Subject: New inspection drone for the catalogue

Hello,

We sell inspection gear to roofers, surveyors and fire services, and expect to sell 3,000 of these a year. They want a six-rotor drone with a stabilised camera that one person can carry to a site and fly within minutes. Selling at about 2,900 euros, it should cost us no more than 1,200 to build, tooling included.

With its propellers off it must fit a case 430 x 430 x 340 mm inside. Ready to fly, it must pass a 900 mm doorway. Please stay under 2.5 kg with battery and camera. Each battery must stay below the 100 Wh limit for air travel, and we advertise 27 minutes of flight. Battery, propellers and camera unit must come off by hand.

The camera module is settled: one inch, 20 megapixels, 32 x 32 mm at its base, 42 mm long, 62 g, with a lens equivalent to 23 mm. It must look right round, and from 10° above the horizon to straight down, while the aircraft leans up to 30° in wind. The landing gear must not stand in front of the lens. On the ground the camera needs 25 mm of clearance.

It flies at 0 to 40 °C, is stored at -10 to 50 °C, and gets caught in showers. Touchdowns reach 3 g. It needs centimetre positioning by satellite, a 2.4 GHz link to our ground station, a microSD card, and a USB-C socket for plugs with bodies up to 12.35 x 6.5 mm.

We are an ordinary instrument maker, with machining, sheet metal, welding, composites, printing and electronics assembly. Our regular suppliers do castings, extrusions, mouldings, forgings, rubber, springs and motors.

Regards,
Product management

**Design reasoning**

**Six rotors, one doorway, one case**

I start from 2.2 kg, which leaves some of the 2.5 kg in hand. In hover each rotor lifts 2.2 × 9.81 / 6 = 3.6 N. Large, slow propellers save power, and the doorway limits them. Rotors on a 520 mm circle stand 260 mm apart, so 245 mm propellers leave 15 mm between tips, and still 12 mm where the cant described below brings two together. The span is 520 + 245 = 765 mm.

The arms have to shrink for the case. Swung 90° sideways about upright pins 86 mm from the centre, the rotor axes would end √(86² + 174²) = 194 mm out. With 35 mm pods that makes 423 mm across, only 3 mm a side in the case, and the locks would carry every yaw load. Folding down uses the empty room beside the legs. The arms drop 85° about level pins, and the aircraft packs to 382 x 335 x 303 mm.

Downward folding also suits the loads. At 9,000 rpm a rotor gives 3.6 × (9,000 / 6,000)² = 8.1 N, or 8.1 × 0.174 = 1.4 N m about its pin. That presses the arm's root against two blocks on the frame, at most 15.5 mm above the pin, with at least 91 N. The latch carries only the arm's weight, so it can be a moulded spring tongue that a thumb releases.

The arms are 12 x 10 mm carbon tube. At the root's mouth the stress is 8.1 × 134 / 88 = 12 MPa, so wiring sets the size: three phase wires, the lamp's leads and, in the side arms, an antenna lead pass inside. The tubes climb 17°, which lifts the propellers 53 mm further out of the camera's view.

Yaw from propeller drag alone is weak. A 3° cant gives each rotor 3.6 × sin 3° × 0.26 = 0.05 N m more, about as much as its own drag torque. Left and right pods would need two moulds. Instead, two dowel holes 3° apart in each tube set the cant, to the right or to the left, and one root and one pod serve all six arms. The cost aim decides this.

**Power from less than 100 Wh**

Four 6.2 Ah cells in series give 15.2 × 6.2 = 94 Wh. For 27 minutes the mean draw may be 200 W, with almost no reserve. Ideal hover power is 3.6 × √(3.6 / (2 × 1.2 × 0.047)) = 20 W a rotor, 122 W in all. So 200 W asks for 61% efficiency overall, electronics included, which is optimistic. At 50% the pack lasts 23 minutes.

With a propeller at 65%, hover takes 20 / 0.65 / 628 = 0.05 N m a rotor, and full speed 0.05 × 2.25 = 0.11. The motors are rated at 0.08 N m and peak at 0.15. At 720 rpm/V they would run to 10,900 rpm unloaded, so 9,000 is within reach of a charged pack. They drive directly, and each turns in two 4 x 9 x 4 mm bearings. We buy stators and magnets, and turn base, shaft, bell and can.

A nut would hold a propeller, but needs a tool. I use a bayonet: down over two lugs, a quarter turn, and a sprung button raises two keys into the hub. The lugs differ between the two hands, so a wrong propeller does not fit.

**A hull that opens without letting go of the arms**

Load-bearing shells would save a piece, but their joint would run through all six hinges. A separate frame of 30% glass-filled nylon carries the hinges, boards and leg drives, and 1.6 mm PC-ABS shells cover it. The shells carry only light things: the lower one the camera unit, two sonars and the USB socket, the upper one the satellite antenna and its receiver. The battery's tunnel cuts the frame's ring of ribs, so three hoops close it underneath and also carry the pack. The pack slides in from the tail to a catch, and a bevelled edge keeps it from going in wrongly.

The satellite antenna stands on the canopy, with its receiver behind it. The main board holds the six speed controllers, and the flight controller sits above on gel isolators.

**Legs away from the lens**

Fixed legs would stand beside the lens: at its height the struts are only 99 mm from the centreline. So the legs swing up 60° until they are level. A servo on the pivot would take every landing through its gears. At 3 g each leg carries 32 N at 101.5 mm, or 3.3 N m. I use an M3 lead screw 8 mm from the pivot. It sees 3,300 / 8 = 410 N, locks itself, and passes the load through a collar into the housing, past the gears. The collar presses on the nylon with 410 / 28 = 15 MPa. The nut travels 9.7 mm at about 2.5 mm/s, so a leg takes 4 s.

**A level camera on a shaking aircraft**

Tilt alone would be cheaper, but the horizon would lean with the aircraft. Three hollow-shaft motors drive pan, roll and tilt directly, without backlash, and a slip ring lets pan turn endlessly. The tilt motor's 0.025 N m holds a 170 g camera up to 15 mm out of balance. For pan, I estimate 0.1 kg some 45 mm behind the axis: leaning 30°, that needs 0.1 × 9.81 × 0.045 × 0.5 = 0.022 N m of the motor's 0.05.

The head hangs on six silicone dampers between two plates, and two loose pins catch it if a damper tears. The upper plate slides onto a rail under the belly, where spring contacts meet gold pads. One thumb tab frees it.

**Making and assembling it**

At 3,000 sets a year, and 18,000 arm roots and motor pods, moulds pay for hull, frame, arm ends, propellers and leg fittings. Pan arm, yoke and the camera's rear shell are die-cast aluminium; the rear shell is also the camera's heat sink. The camera bracket is laser-cut and bent, then its two tilt seats are reamed in line. Tubes, gear motors, gimbal motors, radio and receiver are bought. The boards get a coat of acrylic lacquer, and only the contacts of plugs, terminals and switch stay bare.

The arms are pinned into the frame complete with motors and wires. Leg drives, lower shell, boards and upper shell follow, and six screws from below close the hull. Then come legs, gimbal, battery and propellers. Each arm's wires hang in a loop at the hinge, which folding draws out. Lifting the canopy reaches the boards, and the receiver's lead is long enough to lay it beside the hull.

**Against the brief**

- Case: met, 382 x 335 x 303 mm in 430 x 430 x 340 mm. Doorway: met, 765 mm in 900 mm.
- Mass: 2.2 kg estimated, to be weighed. One person can carry that; the minutes from case to take-off must be timed.
- Battery: met, 94 Wh.
- 27 minutes: missed. At 50% efficiency the pack lasts 94 / (122 / 0.5) = 0.39 h, or 23 minutes. The propellers must grow to about 300 mm: 122 × 245 / 300 = 100 W ideal, or 200 W at 50%, provided that what the longer arms weigh is saved elsewhere. On a 630 mm circle the aircraft passes the doorway only sideways, 630 × sin 60° + 300 = 846 mm wide; motors, weight and folded size must be worked out again.
- Battery, propellers and camera unit off by hand: met.
- View: the angles are met. Pan is endless, roll ±35°, and tilt 45° up to 125° down from the airframe. With 30° of lean that leaves 15° up and 95° down.
- Landing gear: not met yet, because the aircraft has to turn right round with the camera. In level flight the raised feet are only some 20° above the lens, and a still reaches 28°, so with pan alone they would show at the top of side views, and the side antennas with them. With 30° of lean to one side, the feet on that side could come into the line of sight. So the flight controller must turn the nose with the camera, and pan may lead it by 10° at most; in the model pan still turns freely. That keeps the feet some 60 - 10 = 50° to the side, and the picture ends at 38°, in its corners at 43°. Some blades still show when the lens looks 10° up, and the front propellers even in a level picture when the aircraft leans 30° forward. To cure this the camera would have to hang some 250 mm lower, for which the case has no room, so product management must be asked whether blades may show.
- Ground clearance: met, 31 mm with the lens at its worst angle, where 25 mm is needed.
- 3 g touchdown: to be tested, the leg housing first.
- Temperatures: to be tested.
- Showers: to be tested. The satellite antenna's base has an O-ring, but motors, legs and gimbal are unsealed, and the canopy has vents. Water can drip onto the main board, so the boards are coated. Its bare terminals still need covers, or baffles under the vents.
- Positioning and radio link: to be tested. MicroSD: met, a 12 x 1.6 mm slot for the 11 x 1 mm card. USB-C: met, a 13 x 7.2 mm recess for 12.35 x 6.5 mm plugs. Camera module: met, 11 + 32.5 = 43.5 mm of room for its 42 mm.
- Cost: not costed. Parts, assembly and tooling must be priced against the 1,200 euros before release. Shared arm parts, mouldings and bought motors serve it.

Two dangers stay open. By hand, only the power button and the ground station stop the motors, and the button lies amid the propellers. So the speed controllers must cut out by themselves when a blade is blocked or the flight controller falls silent, and the flight controller must stop them when the radio link fails on the ground; the model shows neither yet. A blade's first blow remains, so propeller guards must be worked out too. And the USB lead has the same four-way plug as the lamps' leads, so assembly must not swap them, and one needs a differently keyed plug.

**A short flight**

The model below doesn't have the larger propellers yet, and they hold up its release.

design.py (build123d, millimetres) builds the pieces and their assembly, and ends with product, the parts list, where each made piece names the folder of its shop programs. Its other words: bodies: what moves as one, the first standing still; joins: how the copies of a body hold; joints: a tree, each at 0 in the pose drawn; stops: copies that meet at the end of a range; loops: pins that close a linkage; couples: gears, screws, belts and cables; springs: their two ends; cables: drawn only; order: each copy with the way it comes from, and how far; show: about six seconds of the product at work; limbs: a latch, tab or flap that bends as part of its piece; yearly: how many are made in a year; spec: the ratings, loads, sizes and flows of such a product; drives: what moves each axis; tools: tool points with their payload; balances: it walks, flies, swims or balances. Part 1 of 4:

FILE: design.py
"""Folding hexacopter with RTK antenna, retracting legs and a three-axis gimbal camera. The nose points to -y."""

import math
from functools import cache

from build123d import *


# ---------------------------------------------------------------- sizes: common
DRAFT = 1
PILOT, CLEAR = 1.6, 2.3  # cored holes for 2 mm thread-forming screws
BOSS = 4.2
PIN, PIN_BORE = 3, 3.03  # hinge pins, and the reamed holes that turn on them
DOWEL, DOWEL_BORE, KNURL = 2, 2.03, 0.08  # the pins that clock the tubes, their holes there, and what the knurl adds at half the depth of its teeth
PRESS, CAN_PRESS = 0.03, 0.07  # on diameter
GLUE = 0.1  # on diameter
CATCH_PLAY = 0.3  # behind the barbs of battery and payload

# ---------------------------------------------------------------- sizes: hull
WALL = 1.6
SEAM = 222
# Half the plan of the hull: share of the half width, share of the length from the nose.
PLAN = [(0, 0), (0.25, 0.008), (0.47, 0.035), (0.63, 0.1), (0.8, 0.23), (0.94, 0.4),
        (1, 0.57), (0.95, 0.72), (0.78, 0.86), (0.52, 0.96), (0.26, 0.993), (0, 1)]
# Levels of the hull: z, nose, tail, half width, slope of the skin.
CANOPY = [(SEAM, -102, 100, 64, 75), (230, -93, 96, 61, 46), (237, -77, 87, 55, 31),
          (242.3, -60, 75, 45.5, 21), (246, -41, 60, 34, 13), (248.1, -21, 42, 21, 7), (249, -2, 23, 8, 3)]
BOWL = [(SEAM, -102, 100, 64, 80), (216, -99.5, 99.5, 63.3, 72), (210, -94, 98, 61.5, 60),
        (204, -87.5, 95, 59, 52), (198, -80, 90, 54.5, 40), (194, -72, 84, 48.5, 22), (192.3, -62, 75, 40, 6)]
BELLY_FLOOR, BELLY_FRONT, BELLY_BACK, BELLY_HALF, BELLY_EDGE = 176, -82, 90, 30.5, 4.5
HUMP_FRONT, HUMP_BACK, HUMP_HALF, HUMP_TOP, HUMP_FALL, HUMP_BLEND = 36, 78, 20.5, 252, 3.5, 2.5
# Shoulders, which flare into the hull: distance from the centre, half width, top, underside, upper corner.
SHOULDER = [(47, 24, 241.4, 198, 13), (60, 17, 239, 199.5, 9), (73, 14.1, 238.6, 202, 7.5), (86, 13.3, 238.6, 205.4, 7.5), (99, 13.2, 238.6, 209.2, 7.5)]
SHOULDER_END, SHOULDER_LEAN = 95.5, 11
SHOULDER_STEPS = [68 + 4 * k for k in range(5)]
MOUTH_HALF, MOUTH_TOP, MOUTH_BACK = 9, 235.4, 78.5
BAND_SINK, BAND_PROUD = 0.55, 0.55
BAND_OUTER = [(0, -84, 90), (24.5, -81, 5), (42, -22, 150), (49, 34, 12), (35, 68, 1)]
BAND_INNER = [(29.5, 65, 1), (42.5, 33, 8), (36, -21, 150), (21.5, -70.5, 3), (0, -73, 90)]
BUTTON_Y, BUTTON_SIZE = -78, (15, 6)
SIDE_VENTS = [(50.6 + 0.4 * k, -35 + 3 * k, length) for k, length in enumerate((4, 7, 9, 9, 8, 5))]  # x, y, length
BAND_VENTS = [(43.9 - 1.65 * k, 38 + 4 * k) for k in range(7)]
GROOVES = (2.4, -24, 16)  # x, from y, to y
HULL_SCREWS = [(s * x, y) for x, y in ((30, -86), (46, -42), (50, 40)) for s in (1, -1)]
SONAR_X, SONAR_Z, SONAR_D, SONAR_LENGTH, BEZEL_D, BEZEL_RIM = 13.3, 190, 16, 12, 17.6, 18.8
RTK_Y, RTK_SEAT, RTK_BASE_D, RTK_BASE_H, RTK_D, RTK_H = -38, 244.2, 25.6, 13.5, 24.6, 59
RTK_SCREWS = [(7.5 * math.cos(math.radians(a)), 7.5 * math.sin(math.radians(a))) for a in (30, 150, 270)]
RTK_SEAL, RTK_GROOVE = (20, 1), (1.35, 0.75)  # O-ring 20 x 1, and its groove's width and depth
USB_AT, USB_SIZE = (-29.6, -74, 190), (8.94, 3.26, 7)  # USB-C receptacle
USB_RECESS = (13, 7.2)  # for a USB-C plug's overmould, 12.35 x 6.5 at most
USB_SEAT, USB_RIB, USB_SLOT = 6, 1.3, 2.8  # the length that the receptacle is bonded over, and the two ribs that hold it
RECEIVER_Y, RECEIVER_Z, RECEIVER_SCREWS = 57, 240.5, [(x, y) for x in (-12, 12) for y in (-14, 14)]

# ---------------------------------------------------------------- sizes: frame, boards and battery
DECK = 2
DECK_UNDER = SEAM - DECK
CHEEK_IN, CHEEK_OUT, CHEEK_FROM, CHEEK_TO = 8.7, 11.2, 52, 90
STOP_FACE, STOP_TOP, STOP_UNDER = 82, 228, 211
BRIDGE_FROM, BRIDGE_UNDER, TIE_X = 86.2, 235, 62
RIB, RIB_UNDER, RIB_TOP = 2, 204, 225.4
CROSS_RIBS = [(-48, 24), (-15, 46), (15, 46), (48, 24)]  # y, half length
HOOPS, HOOP_W, HOOP_UNDER, HOOP_TAPER = (-29, 29, 64), 6, 177.8, 3  # round the battery: y, and the strap's width and underside
TUNNEL_FRONT, TUNNEL_UNDER, BAY_PLAY = -68, 198, 0.2
LEAD_WINDOW = (19, 25, -79.5, -70.5)  # one on each side
BOARD_Z, BOARD_T, WIRE_LEVEL = 227, 1.6, 230.4
MAIN_OUTLINE = [(14, -84, 2), (23, -62, 2), (24, -53.5, 2), (42, -46.5, 2), (42, 46.5, 2), (24, 53.5, 2), (24, 60, 2)]
MAIN_SCREWS = [(s * x, y) for x, y in ((7, -74), (20, 54)) for s in (1, -1)]
STACK_SCREWS = [(x, y) for x in (-8, 8) for y in (-20, 20)]
CONTROLLER_SIZE, CONTROLLER_T, SPACER_H = (34, 50), 1.2, 7
SWITCH_H, SWITCH_TRAVEL, BUTTON_PLAY = 2.5, 0.25, 0.5
CELLS_AT = [(1, 0), (1, 32), (-1, 32), (-1, 0), (-1, -32), (1, -32)]  # side and y of each arm's speed controller
PHASE_X, PHASE_ROWS, PHASE_HOLE, LAMP_PLUG = 39.2, (-9.4, 0, 9.4), 2.7, (17.5, 14.3)
PHASE_PADS = [(side * PHASE_X, middle + side * row) for side, middle in CELLS_AT for row in PHASE_ROWS]
BULLET_UNDER, BULLET_OVER = 5.6, 2.6  # the connectors of battery and motors, from the main board's top
BATTERY_PADS, BATTERY_HOLE, BATTERY_POST = [(-5.5, -57.5), (5.5, -57.5)], 5.2, 4
MAIN_PLUGS = {"sonar": (-15, -66.5), "payload": (13.4, -66.3), "controller": (5, 0), "left leg": (-11, 56.5), "radio": (0, 56.5), "right leg": (11, 56.5)}
CONTROLLER_PLUGS = {"main board": (12.3, 0), "receiver": (0, 21.5), "battery": (-13.8, -8.3), "USB": (-13.8, -15.8)}
GIMBAL_PLUGS = {"payload": (1.4, -12), "motors": (-6.9, 15.2), "camera": (5.9, 15.2), "pan motor": (-17.5, 0)}
SONAR_PLUG, LAMP_PADS = (0, 6), (-7.3, 0)
RADIO_Y, RADIO_Z, RADIO_SCREWS = 76, 225.6, [(-17, 0), (17, 0)]
SONAR_BOARD, SMALL_BOARD_T = (48, 19), 1.2
BATTERY_HALF, BATTERY_FRONT, BATTERY_BACK, BATTERY_UNDER, BATTERY_TOP, BATTERY_WALL = 23.2, -59, 90, 179.6, 219.7, 1.3
BATTERY_LEAN, GRIP_END, BATTERY_KEY = 11, 100.5, 2.8
CELL, CELL_EDGE, TAB_ROOM, MONITOR, SWELL_PAD = (41.5, 137, 8.6), 2, 9, (38, 3, 23), (38, 112, 3)
SOCKET_SIZE, SOCKET_Z, SOCKET_FLANGE = (22, 8, 11), 212.8, 1.2
BLADES = [(s * x, t) for x, t in ((8.4, 1), (4.8, 1), (1.4, 0.6)) for s in (1, -1)]  # x and thickness: two for each pole, two for data
PLUG_FACE, PLUG_BACK = BATTERY_FRONT - SOCKET_FLANGE - 0.1, -66
PLUG_SCREWS = [(-14, -63), (14, -63)]
CATCH_ROOT, CATCH_Y, CATCH_TIP, CATCH_HALF, CATCH_T, CATCH_BARB, CATCH_ANGLE = 76, 94, 103, 8, 2, 1.9, 6.6

# ---------------------------------------------------------------- sizes: arm (x from the aircraft's centre)
ARMS = 6
MOTOR_CIRCLE = 520
POD_Z, RISE, CANT = 270, 17, 3
TUBE_D, TUBE_BORE, TUBE_LENGTH, TUBE_END = 12, 10, 148, -20  # TUBE_END and the two mouths: along the tube from the rotor's axis
ROOT_MOUTH, POD_MOUTH = -140, -42
ROOT_DOWEL, POD_DOWEL, DOWEL_LENGTH = -153, -35, 4  # along the tube likewise
FOLD_X, FOLD_Z, FOLD = 86, 212.5, 85
ROOT_HALF, ROOT_TOP, KNUCKLE = 8.5, 234.6, 3.7
SLIT_END, SLIT_UNDER, SLIT_OVER = (119, 233.2), 230.2, 232.4
HOOK_H, HOOK_GAP, LATCH_ANGLE = 1.35, 0.06, 2.3
FOLD_PLAY = 0.6  # degrees from the hook, which a resting arm hangs on, up to the stop that takes the thrust
# The pod and all that it carries: z from where the tube's axis meets the rotor's.
POD_D, POD_BORE, POD_FLOOR, POD_UNDER = 35, 32, -4, -5.5
POD_NECK = [(-44, 7.3, -21.2, -5.7, 6.9), (-35, 7.6, -18.7, -2.4, 6.9), (-26, 8.9, -16.8, 1.6, 6.8), (-17, 11.4, -15.2, 4.6, 6), (-8, 14.2, -14, 5.2, 5)]  # x, half width, under, top, corner
MOTOR_SCREWS = [(r * math.cos(math.radians(a)), r * math.sin(math.radians(a))) for r, a in ((8, 45), (9.5, 135), (8, 225), (9.5, 315))]  # 16 / 19 mm cross
LAMP_SCREWS, LAMP_Z, LAMP_D, LAMP_T = [(0, -10.5), (0, 10.5)], -8.2, 26.5, 0.8
LENS_UNDER, LENS_WALL = -14, 1.2
ANTENNA_PIN, ANTENNA_SIZE, ANTENNA_WEB, ANTENNA_RIB = -21, (18, 6, 52), 1.2, (3, 0.4)
ANTENNA_SCREWS = [(x, z) for x in (-5.5, 5.5) for z in (-9, -48)]
BEARING, BEARING_PRESS = (4, 9, 4), 0.012  # 684
SHAFT_PLAY = 0.01  # on diameter: the shaft slides through both bearings, and bell and clip keep it
BASE_D, BASE_T, BASE_TUBE, BASE_TOP, LOWER_BEARING = 26, 2.5, 11.6, 12.5, POD_FLOOR
STATOR_D, STATOR_Z, STATOR_H = 24, 0.8, 11
CAN_D, CAN_BORE, CAN_UNDER, CAN_TOP, BELL_TOP = 30, 28, -1, 14.6, 17.5
BELL_UNDER, BELL_VENTS, VENT_R, VENT_W, VENT_ARC = 14.7, 6, 11.75, 2.4, 34
SHAFT_END, CLIP_T, CLIP_GROOVE = -6, 0.6, 3.2  # DIN 6799
HUB_D, ADAPTER_H, HUB_H, POST_D, LEDGE = 24, 4.5, 8, 12, 5.2
PILOT_D, PILOT_H = 20.8, 0.9  # the bell centres the adapter
HUB_CAP_H, HUB_CAP_SLOTS = 1.3, 8
ADAPTER_SCREWS = [(s * 6.1, s * 6.1) for s in (1, -1)]
LUGS = {1: (4.6, 8.2), -1: (3.4, 9.2)}  # width and reach for each hand
PUSH_D, PUSH_UNDER, KEY_TOP, PUSH_TOP, PUSH_TRAVEL = 8.8, 2.7, 6.5, 14.7, 2.2
SPRING_D, SPRING_WIRE, SPRING_LENGTH = 5.6, 0.6, 13.2
PROPELLER_D = 245
# Blade stations, evenly spaced from hub to tip: width in plan, pitch angle, thickness, height of the middle.
BLADE_ROOT = 9.6
BLADE = [(8.5, 22, 3, 4.2), (17, 25, 2.7, 4), (22.5, 24, 2.4, 3.7), (23, 22, 2.1, 4), (21.5, 19.5, 1.9, 4.4), (19.5, 17, 1.7, 4.8),
         (17.3, 15, 1.5, 5.2), (14.8, 13, 1.4, 5.5), (12, 11.5, 1.3, 5.8), (8, 10, 1.2, 6)]
BLADE_EDGE = 0.8
PROPELLER_TURN = [83, 147, 32, 91, 147, 36]

# ---------------------------------------------------------------- sizes: legs (from the pivot)
LEG_X, LEG_Y, LEG_Z, SPLAY, RETRACT = 41, 6, 175, 29.5, 60
STRUT_FROM, STRUT_LENGTH, SLEEVE_D, SLEEVE_END = 13, 165, 16.4, 34
CRANK, NUT_Z, BARREL_D, BARREL_LENGTH, BARREL_EDGE = 8, 4.2, 6, 15.6, 0.3  # the nut's place with the leg down
EAR_IN, EAR_OUT, EAR_BACK = 1.9, 6.2, [(6.4, -12), (4.6, 0)]
SOCKET_DOWEL, TEE_DOWEL, STRUT_DOWEL_LENGTH, SKID_DOWEL_LENGTH = -18, 4.5, 16, 12
LEG_PIN_LENGTH, LEG_PIN_HEAD, LEG_PIN_GROOVE = 22, (5, 1), (2.3, 19.8, 0.65)  # for a DIN 6799 clip
CORED_BORE, STRUT_BORE = TUBE_D - 0.6, TUBE_D + 0.03  # as moulded, and as milled
HOUSING = (-15.3, 6.5, 10.3)  # inner side, outer side, half thickness
HOUSING_UNDER, SHELF, SHELF_T, MOTOR_SEAT, N20_SEAT = -9.5, 15.3, 3.3, 19.2, 13.2
COLLAR_D, COLLAR_H, COLLAR_PLAY = 6.8, 3, 0.05
HOUSING_SCREWS = [(-11, -13), (-11, 13), (1.8, 0)]
N20_SCREWS = [(-CRANK, -4.5), (-CRANK, 4.5)]  # N20 gearbox face
TRACK, SKID_D, SKID_BORE, SKID_LENGTH = 285, 9, 7, 250
TEE_D, TEE_LENGTH, TEE_GRIP = 13, 36, 16
FOOT_D, FOOT_LENGTH, FOOT_END = 26, 42, 4
CLAMP_OFFSET, CLAMP_HEAD, CLAMP_THREAD = 9, 2.8, 5.4  # the screw from the strut, and the lugs from the slit

# ---------------------------------------------------------------- sizes: mount and gimbal (x and y from the pan axis)
PAN_Y, CAMERA_Z = -42, 72
RAIL_UNDER, RAIL_FLANGE, RAIL_HALF, RAIL_NECK, RAIL_ENDS = 171, 173, 11, 8.5, (-30, 29)
RAIL_SCREWS = [(x, y) for x in (-5, 5) for y in (-15, 24)]
CONTACT_Y, CONTACT_SIZE = 8, (12, 16)
UPPER_PLATE, LOWER_PLATE, PLATE_T = 170.7, 150, 2  # their top faces
DAMPERS = [(s * x, y) for x, y in ((40, -29), (53, 0), (40, 29)) for s in (1, -1)]
DAMPER_D, DAMPER_NECK, DAMPER_HEAD = 12, 6, 2
KEEPER_D, KEEPER_HEAD, KEEPER_GROOVE, KEEPER_PLAY = 2.4, 8, 1.6, 2  # anti-drop pins through the two side dampers
KEEPER_GRIP = UPPER_PLATE - LOWER_PLATE + PLATE_T + 2 * DAMPER_HEAD + KEEPER_PLAY
HOOKS_Y, HOOK_LENGTH = (-20, 20), 12
TAB_ROOT, TAB_BARB, TAB_TIP, TAB_HALF, TAB_ANGLE = -6, -26, -34, 7.5, 4.2
GIMBAL_BOARD, GIMBAL_BOARD_Z, GIMBAL_COVER_TOP, GIMBAL_COVER_WEB = (49, 44), 153, 163, 0.8
GIMBAL_SCREWS = [(x, y) for x in (-19, 19) for y in (-18, 18)]
PAN_HOUSING_D, PAN_HOUSING_UNDER, PAN_FLOOR = 40, 136, 2.4
PAN_SCREWS = [(x, y) for x in (-13.4, 13.4) for y in (-9.4, 9.4)]
PAN_SLOT, PAN_SLOT_AT = (10, 3.4), (11, 135)  # lets the pan motor's plug through
PAN_LAMPS, PAN_LAMP_Z, LED_D = (270, 230), 142, 3
BIG_MOTOR, SMALL_MOTOR = (28, 12, 7, 16), (23, 11, 5, 13)  # diameter, length, bore, screw circle
# From here on, sizes are from the point where the three gimbal axes meet.
ARM_TOP = PAN_HOUSING_UNDER - BIG_MOTOR[1] - CAMERA_Z
YOKE_BACK, YOKE_IN, YOKE_OUT, YOKE_R, CAST_WALL = 41, 35.4, 38, 11, 2.4
ARM_FACE = YOKE_BACK + BIG_MOTOR[1]
ARM_UNDER, ARM_BACK, ARM_HALF, ARM_KNEE, COVER_T = 44, 62, 14, (41, 26), 1.3
LOWER_COVER_SCREWS, REAR_COVER_SCREWS, COVER_THREAD = [(-7.5, 16), (7.5, 28)], [(-7.5, 17), (7.5, 17)], 4.5
INLINE_PLUG, INLINE_LANES = (7.4, 10, 2.8), (-7.7, 0, 7.7)  # for roll motor, camera and tilt motor
CAP_FROM, CAP_STEP, CAP_TO, CAP_SCREWS = 26.8, 39.2, 41, [(0, -7), (0, 7)]
BALL_R, BALL_HALF, BALL_WALL = 33.3, 26.2, 1.5
FINS = [-12 + 3 * k for k in range(9)]
BARREL_R, BARREL_FRONT, TRIM_D, TRIM_Y = 20.8, -32.5, 45.6, -24.6
BEZEL_MOUTH = 38.5
BRACKET_T, BRACKET_Y = 1.52, 11
TILT_PILOT, TILT_PIN_HOLE, TILT_PIN_HEAD = 8, 4.6, (7, 1)
CARD_Z, CARD_SLOT = -15, (12, 1.6)  # for a microSD card, 11 x 15 x 1
BRACKET_OUT = YOKE_IN - SMALL_MOTOR[1]
BRACKET_SCREWS, SENSOR_SCREWS = [(0, -21), (0, 21)], [(x, z) for x in (-13, 13) for z in (-13, 13)]
BALL_SCREWS = [(x, z) for x in (-14, 14) for z in (-22.5, 22.5)]

CUT, KEEP = Mode.SUBTRACT, Mode.INTERSECT
SIDE, ACROSS = Plane.XZ, Plane.YZ


# ---------------------------------------------------------------- sketches
def tan(degrees):
    return math.tan(math.radians(degrees))


def polar(r, degrees):
    return r * math.cos(math.radians(degrees)), r * math.sin(math.radians(degrees))


def sketch(points, z=0, at=Plane.XY):
    """A polygon at height z over a plane. A third number rounds that corner."""
    edges, ends = [], []
    for before, here, after in zip([points[-1], *points], points, [*points[1:], points[0]]):
        corner = Vector(*here[:2])
        if len(here) < 3:
            ends.append((corner, None, corner))
            continue
        a, b = ((Vector(*p[:2]) - corner).normalized() for p in (before, after))
        half = math.acos(a.dot(b)) / 2
        run = here[2] / math.tan(half)
        ends.append((corner + a * run, corner + (a + b).normalized() * (here[2] / math.sin(half) - here[2]), corner + b * run))
    for (start, middle, end), following in zip(ends, [*ends[1:], ends[0]]):
        if middle is not None:
            edges.append(Edge.make_three_point_arc(start, middle, end))
        if (following[0] - end).length > 1e-6:
            edges.append(Edge.make_line(end, following[0]))
    return at.offset(z).location * Face(Wire(edges))


def inset(points, distance):
    """The same polygon, drawn in all round."""
    turn = math.copysign(1, sum(a[0] * b[1] - a[1] * b[0] for a, b in zip(points, [*points[1:], points[0]])))
    result = []
    for before, here, after in zip([points[-1], *points], points, [*points[1:], points[0]]):
        a, b = (Vector(*here[:2]) - Vector(*before[:2])).normalized(), (Vector(*after[:2]) - Vector(*here[:2])).normalized()
        shift = Vector(-a.Y - b.Y, a.X + b.X) * (turn * distance / (1 + a.dot(b)))
        convex = math.copysign(1, a.cross(b).Z * turn)
        result.append((here[0] + shift.X, here[1] + shift.Y, *(max(r - convex * distance, 0.2) for r in here[2:])))
    return result


def rect(x0, x1, y0, y1, *radius):
    return [(x0, y0, *radius), (x1, y0, *radius), (x1, y1, *radius), (x0, y1, *radius)]


def both(half):
    """A polygon that is symmetric in x, from its right half."""
    return [*half, *((-p[0], *p[1:]) for p in half[::-1] if p[0])]


def drafted(points, z0, z1, draft=DRAFT, at=Plane.XY):
    """Two sections for a loft that narrows from z0 to z1."""
    return [sketch(points, z0, at), sketch(inset(points, abs(z1 - z0) * tan(draft)), z1, at)]


def parted(points, z0, parting, z1, draft=DRAFT, at=Plane.XY):
    """Three sections for a ruled loft that narrows both ways from the parting."""
    return [drafted(points, parting, z0, draft, at)[1], *drafted(points, parting, z1, draft, at)]


def profile(points):
    """A half section (r, z), to revolve about z."""
    return sketch(points, 0, SIDE)


def peg(d, z0, z1, draft=0, at=Plane.XY):
    """A round boss or core pin: d across at z0, narrowing toward z1."""
    base = Plane(at.offset(z0).origin, at.x_dir, at.z_dir * math.copysign(1, z1 - z0))
    length = abs(z1 - z0)
    return Solid.make_cone(d / 2, d / 2 - length * tan(draft), length, base) if draft else Solid.make_cylinder(d / 2, length, base)


def block(x0, x1, y0, y1, z0, z1):
    return Solid.make_box(x1 - x0, y1 - y0, z1 - z0, Plane((x0, y0, z0)))


def on_circle(d, count=4, first=45):
    return [polar(d / 2, first + 360 * k / count) for k in range(count)]


def round_arms():
    return PolarLocations(0, ARMS)


def crowned(x, half, under, top, lower, upper):
    """A section across an arm with round corners. It parts up the middle."""
    crown = half * tan(1.5)
    return sketch(both([(0, under), (half, under + crown, lower), (half, top - crown, upper), (0, top)]), x, ACROSS)


def along_tube(x):
    """The plane square to an arm's tube, at x from the aircraft's centre, with z outward."""
    return Plane((x, 0, POD_Z - (MOTOR_CIRCLE / 2 - x) * tan(RISE)), (0, 1, 0), (1, 0, tan(RISE)))


ROOT_TUBE = along_tube(MOTOR_CIRCLE / 2)
POD_TUBE = Plane((0, 0, 0), ROOT_TUBE.x_dir, ROOT_TUBE.z_dir)


# ---------------------------------------------------------------- hull
def contour(z, nose, tail, half):
    """One level of the hull."""
    ring = [(half * u, nose + (tail - nose) * t) for u, t in PLAN]
    points = [Vector(x, y, z) for x, y in both(ring)]
    points = points[len(PLAN) - 1:] + points[:len(PLAN) - 1]
    return Face(Wire([Edge.make_spline(points, periodic=True, parameters=list(range(len(points) + 1)))]))


@cache
def skin(upper, depth=0.0):
    """The canopy or the bowl, depth under the outer face."""
    way, levels = (1, CANOPY) if upper else (-1, BOWL)
    sections = []
    for z, nose, tail, half, slope in levels:
        down, inward = polar(depth, slope) if z != SEAM else (0, depth * 1.05)
        sections.append(contour(z - way * down, nose + inward, tail - inward, half - inward))
    return Solid.make_loft([s.outer_wire() for s in sections])


@cache
def shoulder(upper, depth=0.0):
    """The upper or lower half of the shoulder that holds an arm's root."""
    with BuildPart() as part:
        if upper:
            loft([sketch(both([(half - depth, SEAM), (half - depth - 1.2, top - depth, corner - depth)]), x, ACROSS) for x, half, top, _, corner in SHOULDER])
        else:
            loft([sketch(both([(half - depth, SEAM), (half - depth - (SEAM - under) * tan(1.5), under + depth * 1.04, 3.6 - depth)]), x, ACROSS)
                  for x, half, _, under, _ in SHOULDER])
        lean = (1, 0, tan(SHOULDER_LEAN)) if upper else (1, 0, -tan(2))
        split(bisect_by=Plane((SHOULDER_END - depth, 0, SEAM), z_dir=lean), keep=Keep.BOTTOM)
    return part.part


def hump(depth=0.0):
    """The housing of the satellite receiver at the back of the canopy."""
    top = rect(-HUMP_HALF, HUMP_HALF, HUMP_FRONT, HUMP_BACK, 7)
    roof = Plane((0, 0, HUMP_TOP + HUMP_FRONT * tan(HUMP_FALL) - depth), (1, 0, 0), (0, tan(HUMP_FALL), 1))
    with BuildPart() as part:
        loft([sketch(inset(top, depth - 4), -17 + depth, roof), sketch(inset(top, depth), 0, roof)], ruled=True)
        fillet(part.faces().sort_by(Axis.Z)[-1].edges(), 2.4 - depth)
    return part.part


def belly(depth=0.0):
    """The battery bay. Its front, which carries the sonars, stands upright."""
    def plan(half, back, front):
        return inset(both([(half - 4, front, 6), (half, front + 14, 20), (half, back, 8)]), depth)

    with BuildPart() as part:
        loft([sketch(plan(BELLY_HALF, BELLY_BACK, BELLY_FRONT + depth / 3), BELLY_FLOOR + depth),
              sketch(plan(BELLY_HALF + 4.5, BELLY_BACK + 1, BELLY_FRONT), SEAM)], ruled=True)
        fillet(part.faces().sort_by(Axis.Z)[0].edges(), BELLY_EDGE - depth)
    return part.part


@cache
def hull(upper, depth=0.0):
    """Half the hull as one solid, depth under the outer face."""
    with BuildPart() as part:
        add(skin(upper, depth))
        add(hump(depth) if upper else belly(depth), clean=False)
        if upper and not depth:
            fillet(part.edges(Select.NEW), HUMP_BLEND)
        with round_arms():
            add(shoulder(upper, depth), clean=False)
    return part.part


def band_outline():
    return both(BAND_OUTER + BAND_INNER)[:len(BAND_OUTER + BAND_INNER)] + [(-p[0], *p[1:]) for p in (BAND_OUTER + BAND_INNER)[-2:0:-1]]


def button_outline(play=0.0):
    return inset(rect(-BUTTON_SIZE[0] / 2, BUTTON_SIZE[0] / 2, BUTTON_Y - BUTTON_SIZE[1] / 2, BUTTON_Y + BUTTON_SIZE[1] / 2, 2), -play)


def slots(spots, angle):
    """Vents through the canopy, on both sides."""
    return [Pos(s * x, y, SEAM + 3) * Rot(0, 0, s * angle) * Solid.extrude(sketch(rect(-length / 2, length / 2, -0.65, 0.65, 0.6)), (0, 0, 30))
            for x, y, length in spots for s in (1, -1)]


def upper_mouth():
    """The opening for an arm's root in the upper shoulder."""
    return Solid.make_loft([sketch(both([(MOUTH_HALF + 0.4, SEAM - 10), (MOUTH_HALF - 0.1, MOUTH_TOP, 4.6)]), x, ACROSS).outer_wire()
                            for x in (88, 99)], ruled=True)


def battery_key(depth=0.0):
    """The bevel along the pack's lower right edge, depth under its face. Door and hoops fill that corner, so the pack goes in one way only"""
    x = BATTERY_HALF - BATTERY_KEY - depth * math.sqrt(2)
    return Solid.extrude(sketch([(x - 5, BATTERY_UNDER - 5), (x + 10, BATTERY_UNDER - 5), (x + 10, BATTERY_UNDER + 10)], -110, SIDE), (0, -220, 0))


def lower_openings():
    """Mouths for the arms, windows for the leg drives and the battery's door."""
    def opening(points, under):
        return Solid.make_loft([s.outer_wire() for s in drafted(points, under, SEAM + 1, -DRAFT)], ruled=True)

    mouth = opening(rect(MOUTH_BACK, 99, 0.25 - MOUTH_HALF, MOUTH_HALF - 0.25), 200)
    window = opening(rect(LEG_X + HOUSING[0] + 0.2, LEG_X + HOUSING[1] - 0.2, -HOUSING[2] + 0.2, HOUSING[2] - 0.2, 1), BELLY_FLOOR - 1)
    door = opening(rect(-BATTERY_HALF - 0.1, BATTERY_HALF + 0.1, BELLY_BACK - 8, 104), BATTERY_UNDER - 0.2)
    return [*(Rot(0, 0, 360 / ARMS * k) * mouth for k in range(ARMS)), *(Pos(0, LEG_Y) * Rot(0, 0, a) * window for a in (0, 180)),
            door.cut(battery_key(-BAY_PLAY))]


def make_upper_shell():
    with BuildPart() as inside:
        with Locations(*HULL_SCREWS):
            add(peg(BOSS, SEAM, 245, -0.7))
        with Locations((0, RECEIVER_Y)), Locations(*RECEIVER_SCREWS):
            add(peg(BOSS, RECEIVER_Z, 255, -0.7))
        with Locations((0, RTK_Y)):
            add(peg(RTK_BASE_D + 3.4, RTK_SEAT - 1.8, 252, -2))
        add(hull(True, WALL / 2), mode=KEEP, clean=False)
    with BuildPart() as seats:  # for the band, the two grooves along the crest and those across the shoulders
        extrude(sketch(inset(band_outline(), -0.15), SEAM + 4), 30)
        for side in (1, -1):
            extrude(sketch(rect(side * GROOVES[0] - 0.6, side * GROOVES[0] + 0.6, *GROOVES[1:], 0.5), 240), 15)
        for k in range(ARMS):  # the two side shoulders are the longer ones
            add([Rot(0, 0, 360 / ARMS * k) * block(x, x + 1, -8, 8, SHOULDER[2][2] - 0.35, 246) for x in SHOULDER_STEPS[2 if k % 3 else 0:]])
        add(skin(True, BAND_SINK), mode=CUT, clean=False)
    with BuildPart() as openings:
        with round_arms():
            add(upper_mouth())
        add(slots(SIDE_VENTS, -30) + slots([(*spot, 4.2) for spot in BAND_VENTS], 15))
        extrude(sketch(button_outline(0.25), SEAM + 4), 20)
        with Locations(*HULL_SCREWS):
            add(peg(PILOT, SEAM, SEAM + 5.2))
        with Locations((0, RECEIVER_Y)), Locations(*RECEIVER_SCREWS):
            add(peg(PILOT, RECEIVER_Z, RECEIVER_Z + 5.6))
        with Locations((0, RTK_Y)):
            add([peg(RTK_BASE_D + 0.8, RTK_SEAT, 255, -2), peg(5, 240, 250)])
            with Locations(*RTK_SCREWS):
                add(peg(CLEAR, 240, 250))
    with BuildPart() as part:
        add(hull(True))
        add(hull(True, WALL), mode=CUT, clean=False)
        add(inside.part, clean=False)
        add(seats.part, mode=CUT, clean=False)
        add(openings.part, mode=CUT, clean=False)
    return part.part


def usb_window(length=6):
    """The receptacle's seat, and the plug's recess, whose floor is flush with the mouth."""
    mouth = Plane(USB_AT, (0, 0, 1), (-1, 0, 0))
    with BuildPart() as window:
        loft(drafted(centred([size + GLUE for size in USB_SIZE[:2]], 1.25), -USB_SEAT, 0, -0.55, mouth), ruled=True)
        loft(drafted(centred(USB_RECESS, 1), 0, length, -DRAFT, mouth), ruled=True)
    return window.part


def make_lower_shell():
    floor = BELLY_FLOOR + WALL
    with BuildPart() as inside:
        with Locations(*HULL_SCREWS):
            add(peg(7, DECK_UNDER, 192, -DRAFT))
        x, y, z = USB_AT  # a pad behind the plug's recess, and a rib on each side of the receptacle
        top, half = z + USB_RECESS[0] / 2 + USB_RIB, USB_RECESS[1] / 2 + USB_RIB
        loft(drafted(rect(x - 4, x + USB_RIB, y - half, y + half), top, BELLY_FLOOR, -0.55), ruled=True)
        for side in (1, -1):
            flanks = sorted((y + side * USB_SLOT / 2, y + side * (USB_SLOT / 2 + USB_RIB)))
            loft(drafted(rect(x, x + USB_SEAT - 0.3, *flanks), top - 2, BELLY_FLOOR, -0.55), ruled=True)
        add(hull(False, WALL / 2), mode=KEEP, clean=False)
        ends = [BATTERY_FRONT, *(y + side * (HOOP_W / 2 + 0.5) for y in HOOPS for side in (-1, 1)), BELLY_BACK - 2.5]
        for x in (-16, 16):  # the battery slides on these from hoop to hoop
            for y0, y1 in zip(ends[::2], ends[1::2]):
                extrude(sketch(rect(x - 0.55, x + 0.55, y0, y1), floor - 0.5), BATTERY_UNDER - floor + 0.4)
    with BuildPart() as part:
        add(hull(False))
        add(hull(False, WALL), mode=CUT, clean=False)
        add(inside.part, clean=False)
        extrude(sketch(rect(-RAIL_NECK + 0.2, RAIL_NECK - 0.2, PAN_Y + RAIL_ENDS[0] - 4, PAN_Y + RAIL_ENDS[0] - 0.2, 1), BELLY_FLOOR + 0.5),
                -1.7, clean=False)
        add([*lower_openings(), usb_window()], mode=CUT, clean=False)
        with Locations(*HULL_SCREWS):
            add([peg(4.3, DECK_UNDER - 1.5, 190, -DRAFT), peg(CLEAR, SEAM, 215)], mode=CUT, clean=False)
        with Locations((-SONAR_X, BELLY_FRONT, SONAR_Z), (SONAR_X, BELLY_FRONT, SONAR_Z)):
            add(peg(BEZEL_D + GLUE, -4, 1, at=SIDE), mode=CUT, clean=False)
        extrude(sketch(rect(-5, 5, PAN_Y + CONTACT_Y - 5, PAN_Y + CONTACT_Y + 5, 1), BELLY_FLOOR - 1), 4, mode=CUT, clean=False)
        with Locations((0, PAN_Y)), Locations(*RAIL_SCREWS):
            add(peg(CLEAR, BELLY_FLOOR - 1, floor + 1), mode=CUT, clean=False)
    return part.part


def make_canopy_band():
    with BuildPart() as part:
        extrude(sketch(band_outline(), SEAM + 4), 30)
        add(skin(True, -BAND_PROUD), mode=KEEP, clean=False)
        add(skin(True, BAND_SINK - 0.04), mode=CUT, clean=False)
        extrude(sketch(button_outline(0.25), SEAM + 4), 20, mode=CUT, clean=False)
        add(slots([(*spot, 4.4) for spot in BAND_VENTS], 10), mode=CUT, clean=False)
    return part.part


def make_power_button():
    under = BOARD_Z + BOARD_T + SWITCH_H
    with BuildPart() as flange:  # lies under the canopy
        extrude(sketch(button_outline(1.2), SEAM + 4), 20)
        add(Pos(0, 0, -BUTTON_PLAY) * skin(True, WALL), mode=KEEP, clean=False)
        add(skin(True, WALL + 1.5), mode=CUT, clean=False)
    with BuildPart() as part:
        extrude(sketch(button_outline(), SEAM + 4), 20)
        add(skin(True, -BAND_PROUD), mode=KEEP, clean=False)
        add(skin(True, WALL + 0.9), mode=CUT, clean=False)
        add(flange.part, clean=False)
        with Locations((0, BUTTON_Y)):
            add(peg(3, under, under + 4), clean=False)
    return part.part


BEZEL_BORE, BEZEL_BACK, BEZEL_FRONT, BEZEL_EDGE = SONAR_D + GLUE, -6, 0.9, 0.4
BEZEL_OUTSIDE = [(BEZEL_D / 2 - 0.3, BEZEL_BACK), (BEZEL_D / 2, BEZEL_BACK + 0.3), (BEZEL_D / 2, 0), (BEZEL_RIM / 2, 0)]


def make_sonar_bezel():
    with BuildPart() as part:
        revolve(profile([*BEZEL_OUTSIDE, (BEZEL_RIM / 2, BEZEL_FRONT - BEZEL_EDGE), (BEZEL_RIM / 2 - BEZEL_EDGE, BEZEL_FRONT),
                         (BEZEL_BORE / 2, BEZEL_FRONT), (BEZEL_BORE / 2, BEZEL_BACK)]))
    return part.part


def make_rtk_base():
    r = RTK_BASE_D / 2
    with BuildPart() as part:
        revolve(profile([(2.5, 0), (r, 0), (r - 0.2, RTK_BASE_H), (r - 2.05, RTK_BASE_H),
                         (r - 2.05, RTK_BASE_H + 2.8), (r - 3.05, RTK_BASE_H + 2.8), (r - 3.3, 1.8), (2.5, 1.8)]))
        with Locations(*RTK_SCREWS):
            add(peg(BOSS + 0.2, 1, 7, DRAFT))
            add(peg(PILOT, 0, 5.5), mode=CUT)
        revolve(profile(rect(RTK_SEAL[0] / 2, RTK_SEAL[0] / 2 + RTK_GROOVE[0], 0, RTK_GROOVE[1])), mode=CUT)
    return part.part


def make_rtk_radome():
    r, length = RTK_D / 2, RTK_H - RTK_BASE_H
    with BuildPart() as part:
        revolve(profile([(r - 1.35, 0), (r, 0), (r - length * tan(0.55), length, 1.8), (0, length),
                         (0, length - 1.4), (r - 1.35 - length * tan(0.55), length - 1.4, 0.6)]))
    return part.part


# ---------------------------------------------------------------- frame and battery
def bridge_opening(x0, x1):
    return [sketch(both([(CHEEK_IN, SEAM), (CHEEK_IN - 0.1, BRIDGE_UNDER, 5)]), x, ACROSS) for x in (x0, x1)]


@cache
def fork():
    """The cheeks of one arm's hinge, its stop blocks, and the bridge that the latch hooks behind."""
    with BuildPart() as part:
        for side in (1, -1):
            def span(inner, outer):
                return sorted((side * inner, side * outer))

            loft(parted(rect(CHEEK_FROM, CHEEK_TO, *span(CHEEK_IN, CHEEK_OUT)), RIB_UNDER - 1, SEAM, STOP_TOP, 0.7), ruled=True)
            loft(parted(rect(STOP_FACE - 4, STOP_FACE, *span(5, CHEEK_IN + 1)), STOP_UNDER, SEAM, STOP_TOP, 0.7), ruled=True)
        outline = [(CHEEK_FROM - 1, RIB_UNDER - 0.5), (TIE_X, RIB_UNDER - 0.5), (FOLD_X - 3, 208.9, 8), (CHEEK_TO - 0.1, 208.9, 3.6),
                   (CHEEK_TO + 1, SEAM), (CHEEK_TO + 1, 230), (76, 230), (68, SEAM), (CHEEK_FROM - 1, SEAM)]
        extrude(sketch(outline, 0, SIDE), 15, both=True, mode=KEEP)
        with BuildPart():
            loft(drafted(rect(BRIDGE_FROM - 0.25, CHEEK_TO - 0.3, -13, 13), SEAM, 239), ruled=True)
            for side in (1, -1):  # gussets take the latch's pull
                loft([sketch(rect(x, BRIDGE_FROM + 1, *sorted((side * (CHEEK_IN + lean), side * 12))), z)
                      for x, lean, z in ((77, 0.12, STOP_TOP - 0.5), (BRIDGE_FROM - 2.5, 0.2, 233.2))], ruled=True)
            extrude(sketch(both([(CHEEK_OUT, SEAM), (CHEEK_OUT - 0.9, 236.75, 5.8)]), 75, ACROSS), 20, dir=(1, 0, 0), mode=KEEP)
        loft(bridge_opening(BRIDGE_FROM - 0.5, CHEEK_TO + 1), ruled=True, mode=CUT)
    return part.part


def pin_holes():
    return [Rot(0, 0, 360 / ARMS * k) * Pos(FOLD_X, 0, FOLD_Z) * peg(PIN, -14, 14, at=SIDE) for k in range(ARMS)]


def housing_screws():
    return [(s * (LEG_X + x), LEG_Y + s * y) for s in (1, -1) for x, y in HOUSING_SCREWS]


def rib(start, end, z0, z1):
    along = Vector(*end) - Vector(*start)
    return loft(drafted(rect(0, along.length, -RIB / 2, RIB / 2), z0, z1, 0.6, Plane((*start, 0), along, (0, 0, 1))), ruled=True, mode=Mode.PRIVATE)


def hoop_plan(half, z, more=0.0):
    reach = HOOP_W / 2 + (z - HOOP_UNDER) * tan(HOOP_TAPER) + more
    return sketch(rect(-half, half, -reach, reach), z)


def hoop_opening(more=0.0):
    """Inside a hoop, and on up through the deck."""
    under, top = BATTERY_UNDER - 0.1, SEAM + 0.5
    sections = [hoop_plan(BATTERY_HALF + BAY_PLAY + (z - BATTERY_RIM) * tan(0.55), z, more) for z in (under, top)]
    return Solid.make_loft([s.outer_wire() for s in sections], ruled=True).cut(battery_key(-BAY_PLAY))


@cache
def hoop():
    """Closes the battery's tunnel underneath, so that the arms' moments pass from side to side. It also carries the pack."""
    strap = [(1.9, HOOP_UNDER), (2.5, SEAM)], HOOP_W / 2, HOOP_W / 2 + (SEAM - HOOP_UNDER) * tan(HOOP_TAPER)
    flange = [(2.8, HOOP_UNDER), (6.4, 191), (6.9, SEAM)], 0.8, 1.25
    with BuildPart() as part:
        for reaches, under, top in (strap, flange):
            with BuildPart():
                extrude(sketch(both([(BATTERY_HALF + reach, z) for reach, z in reaches]), 0, SIDE), 10, both=True)
                extrude(sketch(both([(under, HOOP_UNDER), (top, SEAM)]), 0, ACROSS), 40, both=True, mode=KEEP)
    return part.part


def make_frame(reamed=True):
    """Under the deck, a ring of ribs joins the six forks and struts tie it to the tunnel; a wall in front and three hoops close it across the tunnel."""
    _, nose, tail, half, _ = BOWL[0]
    cheek = Vector(CHEEK_FROM + 1.5, (CHEEK_IN + CHEEK_OUT) / 2)
    neighbour = Vector(cheek.X, -cheek.Y).rotate(Axis.Z, 360 / ARMS)
    inner, outer = BATTERY_HALF + BAY_PLAY + 0.15, BATTERY_HALF + BAY_PLAY + RIB
    with BuildPart() as part:
        extrude(contour(DECK_UNDER, nose + 3.4, tail - 2.4, half - 2.3), DECK, dir=(0, 0, 1))
        with round_arms():
            add(block(TIE_X + 1.3, 100, -CHEEK_OUT + 1, CHEEK_OUT - 1, 215, 225), mode=CUT)
            add(block(CHEEK_FROM + 1, TIE_X + 1.3, -CHEEK_IN - 1, CHEEK_IN + 1, DECK_UNDER, SEAM))  # carries the cable tie
            add(fork())
            add([rib((cheek.X, -cheek.Y), (cheek.X, cheek.Y), DECK_UNDER, RIB_UNDER + 1),
                 rib((cheek.X, cheek.Y), (neighbour.X, neighbour.Y), DECK_UNDER, RIB_UNDER)])
        for sx, sy in ((1, 1), (1, -1), (-1, 1), (-1, -1)):
            for start in (neighbour, cheek + (neighbour - cheek) * 0.27):
                add(rib((sx * start.X, sy * start.Y), (sx * (outer - 0.5), sy * HOOPS[1]), DECK_UNDER, RIB_UNDER + 0.5))
        loft(drafted(rect(-inner, inner, TUNNEL_FRONT, 104), DECK_UNDER, TUNNEL_UNDER, -0.6), ruled=True, mode=CUT)
        add(rib((-outer + 0.5, TUNNEL_FRONT + 0.9), (outer - 0.5, TUNNEL_FRONT + 0.9), DECK_UNDER, RIB_UNDER + 0.5))
        for side in (1, -1):  # the battery's tunnel, and the ribs that the pack stops on
            loft(drafted(rect(*sorted((side * inner, side * outer)), TUNNEL_FRONT - 0.5, BELLY_BACK - 6), SEAM, TUNNEL_UNDER, 0.6), ruled=True)
            add(rib((side * (BATTERY_HALF - 3.5), TUNNEL_FRONT + 1), (side * (BATTERY_HALF - 3.5), BATTERY_FRONT), DECK_UNDER, RIB_UNDER + 1))
        with Locations(*((0, y) for y in HOOPS)):
            add(hoop())
            add(hoop_opening(0.02), mode=CUT)
        x0, x1, y0, y1 = LEAD_WINDOW
        for window in ((-15, 15, -10, 10, 4), (x0, x1, y0, y1, 2), (-x1, -x0, y0, y1, 2), (-10, 10, PLUG_BACK + 0.5, BATTERY_PADS[0][1] + 3.6, 1),
                       (1 - CATCH_HALF, CATCH_HALF - 1, CATCH_Y - 5, CATCH_Y + CATCH_PLAY, 0.5)):
            extrude(sketch(rect(*window), DECK_UNDER), DECK, mode=CUT)
        with Locations((LEG_X - CRANK, LEG_Y), (CRANK - LEG_X, LEG_Y)):
            add(extrude(sketch(centred((10.8, 12.8), 0.5), DECK_UNDER - 1), DECK + 2, mode=Mode.PRIVATE), mode=CUT)  # the leg motors end here
        with Locations(*MAIN_SCREWS, *STACK_SCREWS):
            add(peg(BOSS + 0.2, SEAM, BOARD_Z, DRAFT))
            add(peg(PILOT, BOARD_Z, DECK_UNDER), mode=CUT)
        with Locations((0, RADIO_Y)), Locations(*RADIO_SCREWS):
            add(peg(BOSS + 0.2, SEAM, RADIO_Z, DRAFT))
            add(peg(PILOT, RADIO_Z, DECK_UNDER), mode=CUT)
        add([rib((-x, y), (x, y), SEAM - 1, RIB_TOP) for y, x in CROSS_RIBS])
        with Locations(*HULL_SCREWS, *PLUG_SCREWS, *housing_screws()):
            add(peg(CLEAR, DECK_UNDER, SEAM), mode=CUT)
        if reamed:
            add(pin_holes(), mode=CUT)
    return part.part


BATTERY_RIM = BATTERY_TOP - BATTERY_WALL


def battery_plan(z, depth=0.0):
    below = BATTERY_RIM - z
    return inset(rect(-BATTERY_HALF + below * tan(0.55), BATTERY_HALF - below * tan(0.55),
                      BATTERY_FRONT + below * tan(0.55), BATTERY_BACK + (z - BATTERY_UNDER) * tan(BATTERY_LEAN), 2), depth)


def battery_notches():
    """For the socket in front and the catch behind."""
    width, _, height = SOCKET_SIZE
    return [loft(drafted(rect(-width / 2 - 0.05, width / 2 + 0.05, BATTERY_FRONT - 3, BATTERY_FRONT + 4),
                         SOCKET_Z - height / 2, BATTERY_TOP, -3), ruled=True, mode=Mode.PRIVATE),
            loft(drafted(rect(-CATCH_HALF - 0.8, CATCH_HALF + 0.8, BATTERY_BACK, CATCH_TIP),
                         BATTERY_TOP - CATCH_T - 3.2, BATTERY_TOP, -3), ruled=True, mode=Mode.PRIVATE)]


def battery_room(depth):
    """The tray as a solid, depth under its outer face."""
    with BuildPart() as room:
        loft([sketch(battery_plan(z, depth), z) for z in (BATTERY_UNDER + depth, BATTERY_RIM)], ruled=True)
        add(battery_key(depth * 0.9), mode=CUT)
    return room.part


def make_battery_tray():
    with BuildPart() as part:
        add(battery_room(0))
        extrude(sketch([(BATTERY_FRONT, BATTERY_UNDER), (BATTERY_FRONT + 1.6, BATTERY_UNDER), (BATTERY_FRONT, BATTERY_UNDER + 0.9)], 0, ACROSS),
                30, both=True, mode=CUT)  # lead-in
        fin = both([(0.85, BATTERY_BACK), (0.85, GRIP_END - 1.8), (2.6, GRIP_END - 1.8, 0.6), (2.6, GRIP_END, 0.6)])  # to pull it out by
        loft(drafted(fin, BATTERY_RIM - 1, BATTERY_UNDER + 3, 0.5), ruled=True)
        add([battery_room(BATTERY_WALL), *battery_notches()], mode=CUT)
    return part.part


def make_battery_lid():
    inner, under = BATTERY_HALF - BATTERY_WALL - 0.1, BATTERY_TOP - CATCH_T
    with BuildPart() as part:
        extrude(sketch(battery_plan(BATTERY_RIM), BATTERY_RIM), BATTERY_WALL)
        extrude(sketch(rect(-inner + 0.5, inner - 0.5, CATCH_ROOT - 8, CATCH_ROOT + 4), under), CATCH_T)  # stiffens the catch's root
        for side in (1, -1):
            extrude(sketch(rect(*sorted((side * inner, side * (inner - 1))), BATTERY_FRONT + 2.4, BATTERY_BACK + 3), BATTERY_RIM), -2)
            extrude(sketch(rect(*sorted((side * CATCH_HALF, side * (CATCH_HALF + 1.2))), CATCH_ROOT, CATCH_TIP + 1, 0.5), under), CATCH_T, mode=CUT)
        extrude(sketch(rect(-CATCH_HALF, CATCH_HALF, CATCH_ROOT - 3, CATCH_TIP, 2), under), CATCH_T)
        barb = [(CATCH_Y - 4.6, BATTERY_TOP), (CATCH_Y, BATTERY_TOP), (CATCH_Y, BATTERY_TOP + CATCH_BARB), (CATCH_Y - 0.6, BATTERY_TOP + CATCH_BARB)]
        extrude(sketch(barb, 0, ACROSS), CATCH_HALF - 1.8, both=True)
    return part.part

def board(points, thickness, holes=()):
    with BuildPart() as part:
        extrude(sketch(points), thickness, dir=(0, 0, 1))
        for x, y in holes:
            with Locations((x, y)):
                add(peg(2.2, 0, thickness), mode=CUT)
    return part.part


def centred(size, radius=2):
    return rect(-size[0] / 2, size[0] / 2, -size[1] / 2, size[1] / 2, radius)


LAMP_OUTLINE = [(-9, -LAMP_D / 2 + 4), (-3, -LAMP_D / 2), (3, -LAMP_D / 2), (11, -7), (11, 7), (3, LAMP_D / 2), (-3, LAMP_D / 2), (-9, LAMP_D / 2 - 4)]


def gimbal_outline():
    """The leads of slip ring and pan motor pass under the board through the notches at its back and its left."""
    x, y = GIMBAL_BOARD[0] / 2, GIMBAL_BOARD[1] / 2
    return [*both([(x, -y, 2), (x, y, 2), (15.5, y, 1), (13.5, y - 3, 1)])[:-1], (-x, 7.5, 1), (2.5 - x, 5.5, 1), (2.5 - x, -5.5, 1), (-x, -7.5, 1), (-x, -y, 2)]


def make_main_board():
    with BuildPart() as part:
        add(board(both(MAIN_OUTLINE), BOARD_T, MAIN_SCREWS + STACK_SCREWS))
        for spots, d in ((BATTERY_PADS, BATTERY_HOLE), (PHASE_PADS, PHASE_HOLE)):
            with Locations(*spots):
                add(peg(d, 0, BOARD_T), mode=CUT)
    return part.part


def make_flight_controller():
    return board(centred(CONTROLLER_SIZE), CONTROLLER_T, STACK_SCREWS)


def make_sonar_board():
    return board(centred(SONAR_BOARD), SMALL_BOARD_T)


def make_lamp_board():
    return board(LAMP_OUTLINE, LAMP_T, LAMP_SCREWS)


def make_gimbal_board():
    return board(gimbal_outline(), SMALL_BOARD_T, GIMBAL_SCREWS)


# ---------------------------------------------------------------- arm
def heel(x, z):
    """Where a point of the folded root lies when the arm is raised."""
    r, angle = math.hypot(x - FOLD_X, z - FOLD_Z), math.degrees(math.atan2(z - FOLD_Z, x - FOLD_X))
    dx, dz = polar(r, angle + FOLD)
    return FOLD_X + dx, FOLD_Z + dz


def root_trough():
    """The way for the wires through the root, over the pin and under the latch. It draws along the tube, like the socket."""
    def floor(x, below):
        return x, along_tube(x).origin.Z - below + (x - FOLD_X) * tan(0.6)

    side = [floor(76, 8.2), floor(98.6, 8.2), floor(97.6, 4.2), floor(101.5, 4.2), (101.5, 225),
            (SLIT_END[0], 230), SLIT_END, (94, SLIT_OVER - 1), (76, SLIT_OVER - 1)]
    return Solid.extrude(sketch(side, -6, SIDE), (0, -12, 0)) & Solid.extrude(sketch([(75, -4.9), (120, -4.4), (120, 4.4), (75, 4.9)], 200), (0, 0, 35))


def tube_socket(end, mouth, at):
    """Drafted, with four parallel lands that keep the tube in line while its glue sets."""
    return peg(TUBE_D + 1.5 * GLUE, end, mouth, -0.5, at) & Solid.extrude(sketch(on_circle((TUBE_D + GLUE) * math.sqrt(2), first=0), end, at), at.z_dir * (mouth - end))


def under_tube(along, at):
    """The plane at a dowel's place on the tube's axis, with z along the dowel, downward."""
    return Plane(at.offset(along).origin, at.x_dir, -at.y_dir)


def root_bore():
    return tube_socket(TUBE_END - TUBE_LENGTH, ROOT_MOUTH + 4, ROOT_TUBE)


def make_arm_root(reamed=True):
    x, z = SLIT_END
    with BuildPart() as part:
        loft([crowned(80, ROOT_HALF, 202.6, ROOT_TOP, 1.5, 5), crowned(94, ROOT_HALF, 208.8, ROOT_TOP, 2, 5),
              crowned(130, 7.6, 222.1, 237.6, 7.3, 7.3)], ruled=True)
        split(bisect_by=ROOT_TUBE.offset(ROOT_MOUTH), keep=Keep.BOTTOM)
        inner_end = [(76, 198), heel(FOLD_X - 12, STOP_UNDER), heel(FOLD_X - KNUCKLE, STOP_UNDER),
                     (FOLD_X - KNUCKLE, FOLD_Z - KNUCKLE, KNUCKLE - 0.3), (STOP_FACE + 0.08, SEAM),
                     (STOP_FACE + 0.04, SLIT_UNDER + 0.5), (STOP_FACE + 1, SLIT_UNDER + 1), (STOP_FACE + 1, 240), (76, 240)]
        loft(parted(inner_end, -10, 0, 10, -0.6, SIDE), ruled=True, mode=CUT)
        slit = [(78, SLIT_UNDER), (94, SLIT_UNDER), (x + 0.5, z - 1.1, 0.9), (x + 0.5, z + 1.1, 0.9), (94, SLIT_OVER), (78, SLIT_OVER)]
        loft(parted(slit, -10, 0, 10, -0.6, SIDE), ruled=True, mode=CUT)
        with BuildPart():  # the hook follows the latch's crown, and so does its ramp
            loft([crowned(along, ROOT_HALF - 0.3, SEAM, ROOT_TOP + rise, 1, 5)
                  for along, rise in ((STOP_FACE + 1.2, -0.1), (BRIDGE_FROM - 0.6, HOOK_H), (BRIDGE_FROM, HOOK_H))], ruled=True)
            loft(parted(rect(STOP_FACE, BRIDGE_FROM - HOOK_GAP, SLIT_OVER + 0.3, 240), -9, 0, 9, 0.6, SIDE), ruled=True, mode=KEEP)
        for k in range(3):  # thumb pad
            loft(parted([(97 + 4 * k, ROOT_TOP - 1), (100 + 4 * k, ROOT_TOP - 1), (100 + 4 * k, ROOT_TOP + 0.9 + 0.3 * k, 0.6),
                         (97 + 4 * k, ROOT_TOP + 1.2 + 0.3 * k, 0.6)], -3.6, 0, 3.6, at=SIDE), ruled=True)
        add([root_bore(), root_trough()], mode=CUT)
        if reamed:
            with Locations((FOLD_X, 0, FOLD_Z)):
                add(peg(PIN_BORE, -10, 10, at=SIDE), mode=CUT)
            add(peg(DOWEL, 0, TUBE_D, at=under_tube(ROOT_DOWEL, ROOT_TUBE)), mode=CUT)
    return part.part


def pod_bore():
    return tube_socket(TUBE_END, POD_MOUTH - 4, POD_TUBE).fuse(peg(TUBE_BORE - 1, TUBE_END - 1, -10.5, 0.6, POD_TUBE))


POD_TOP, POD_RIM = Plane((0, 0, 2.5), z_dir=(tan(4.5), 0, 1)), Plane((0, 0, -10.7), (1, 0, tan(13.3)), (tan(13.3), 0, -1))
POD_HOLES = [(MOTOR_SCREWS, 2.7), ([(0, 0)], 8), (LAMP_SCREWS, PILOT)]


def pod_core(z0, z1, upright):
    """A round core that draws square to the tube. It is on the rotor's axis at the height upright."""
    circles = [Wire.make_circle(POD_BORE / 2 - 0.1 + abs(z - z0) * tan(0.7), Plane(((upright - z) * tan(RISE), 0, z))) for z in (z0, z1)]
    return Solid.make_loft(circles, ruled=True)


def pod_wells():
    """As moulded: for the motor above the floor, and for the lamp below it."""
    with BuildPart() as upper:
        add(pod_core(POD_FLOOR, 9, 4))
        add(peg(POD_BORE - 0.1, POD_FLOOR, 9), mode=KEEP)
    with BuildPart() as lower:
        add([peg(POD_BORE - 0.2, POD_UNDER, -19, -0.7), pod_core(POD_UNDER - 0.01, -19, POD_UNDER + 0.3)])
        loft(drafted(rect(TUBE_END + 2, -11.5, -7.5, 7.5, 2), -20, 6.3, 0.6, Plane((0, 0, 0), POD_TUBE.z_dir, POD_TUBE.y_dir)), ruled=True)  # the wires fan out here
        with Locations(*LAMP_SCREWS):
            add(peg(BOSS, LAMP_Z, POD_FLOOR, -RISE - 1), mode=CUT)
    return upper.part, lower.part


def make_motor_pod(machined=True):
    r = POD_D / 2
    with BuildPart() as part:
        revolve(profile([(0, -17), (r - 0.3, -17), (r, POD_UNDER), (r - 0.2, 6), (0, 6)]))
        loft([crowned(x, half, under, top, corner, corner) for x, half, under, top, corner in POD_NECK])
        add(peg(7.5, TUBE_D / 2, TUBE_BORE / 2 + DOWEL_LENGTH, 20, under_tube(POD_DOWEL, POD_TUBE)))
        split(bisect_by=POD_TUBE.offset(POD_MOUTH))
        split(bisect_by=POD_TOP, keep=Keep.BOTTOM)
        add(POD_RIM.location * block(-21.6, 30, -20, 20, 0, 20), mode=CUT)
        add([*pod_wells(), pod_bore()], mode=CUT)
        if machined:
            add([peg(POD_BORE, POD_FLOOR, 9), peg(DOWEL, 0, TUBE_D, at=under_tube(POD_DOWEL, POD_TUBE))], mode=CUT)
            for spots, d in POD_HOLES:
                with Locations(*spots):
                    add(peg(d, LAMP_Z, POD_FLOOR), mode=CUT)
    return part.part


def lens_bowl(depth=0.0):
    r = POD_BORE / 2 - 0.3 - depth
    return profile([(0, POD_UNDER), (r, POD_UNDER), (r - 0.15, -10 + depth / 2, 4 - depth),
                    (10.5 - depth / 3, LENS_UNDER + depth, 3 - depth), (0, LENS_UNDER + depth)])


LENS_SEAT = LAMP_Z - LAMP_T
KNUCKLE_HALF, NUT_SEAT = ANTENNA_SIZE[0] / 2 + 0.1, 11.33
LENS_EARS = KNUCKLE_HALF - 0.04


def make_lamp_lens():
    with BuildPart() as posts:
        with Locations(*LAMP_SCREWS):
            add(peg(6.4, LENS_SEAT, LENS_UNDER, -DRAFT))
        add(revolve(lens_bowl(LENS_WALL / 2), mode=Mode.PRIVATE), mode=KEEP)
    with BuildPart() as part:
        revolve(lens_bowl())
        revolve(lens_bowl(LENS_WALL), mode=CUT)
        add(posts.part)
        with Locations(*LAMP_SCREWS):
            add([peg(4.2, LENS_SEAT - LENS_WALL, LENS_UNDER - 1, -DRAFT), peg(CLEAR, LENS_SEAT, LENS_UNDER)], mode=CUT)
        loft(drafted(rect(-17, -11, -4.8, 4.8), POD_UNDER, -9.4, 3), ruled=True, mode=CUT)  # for the wires
    return part.part
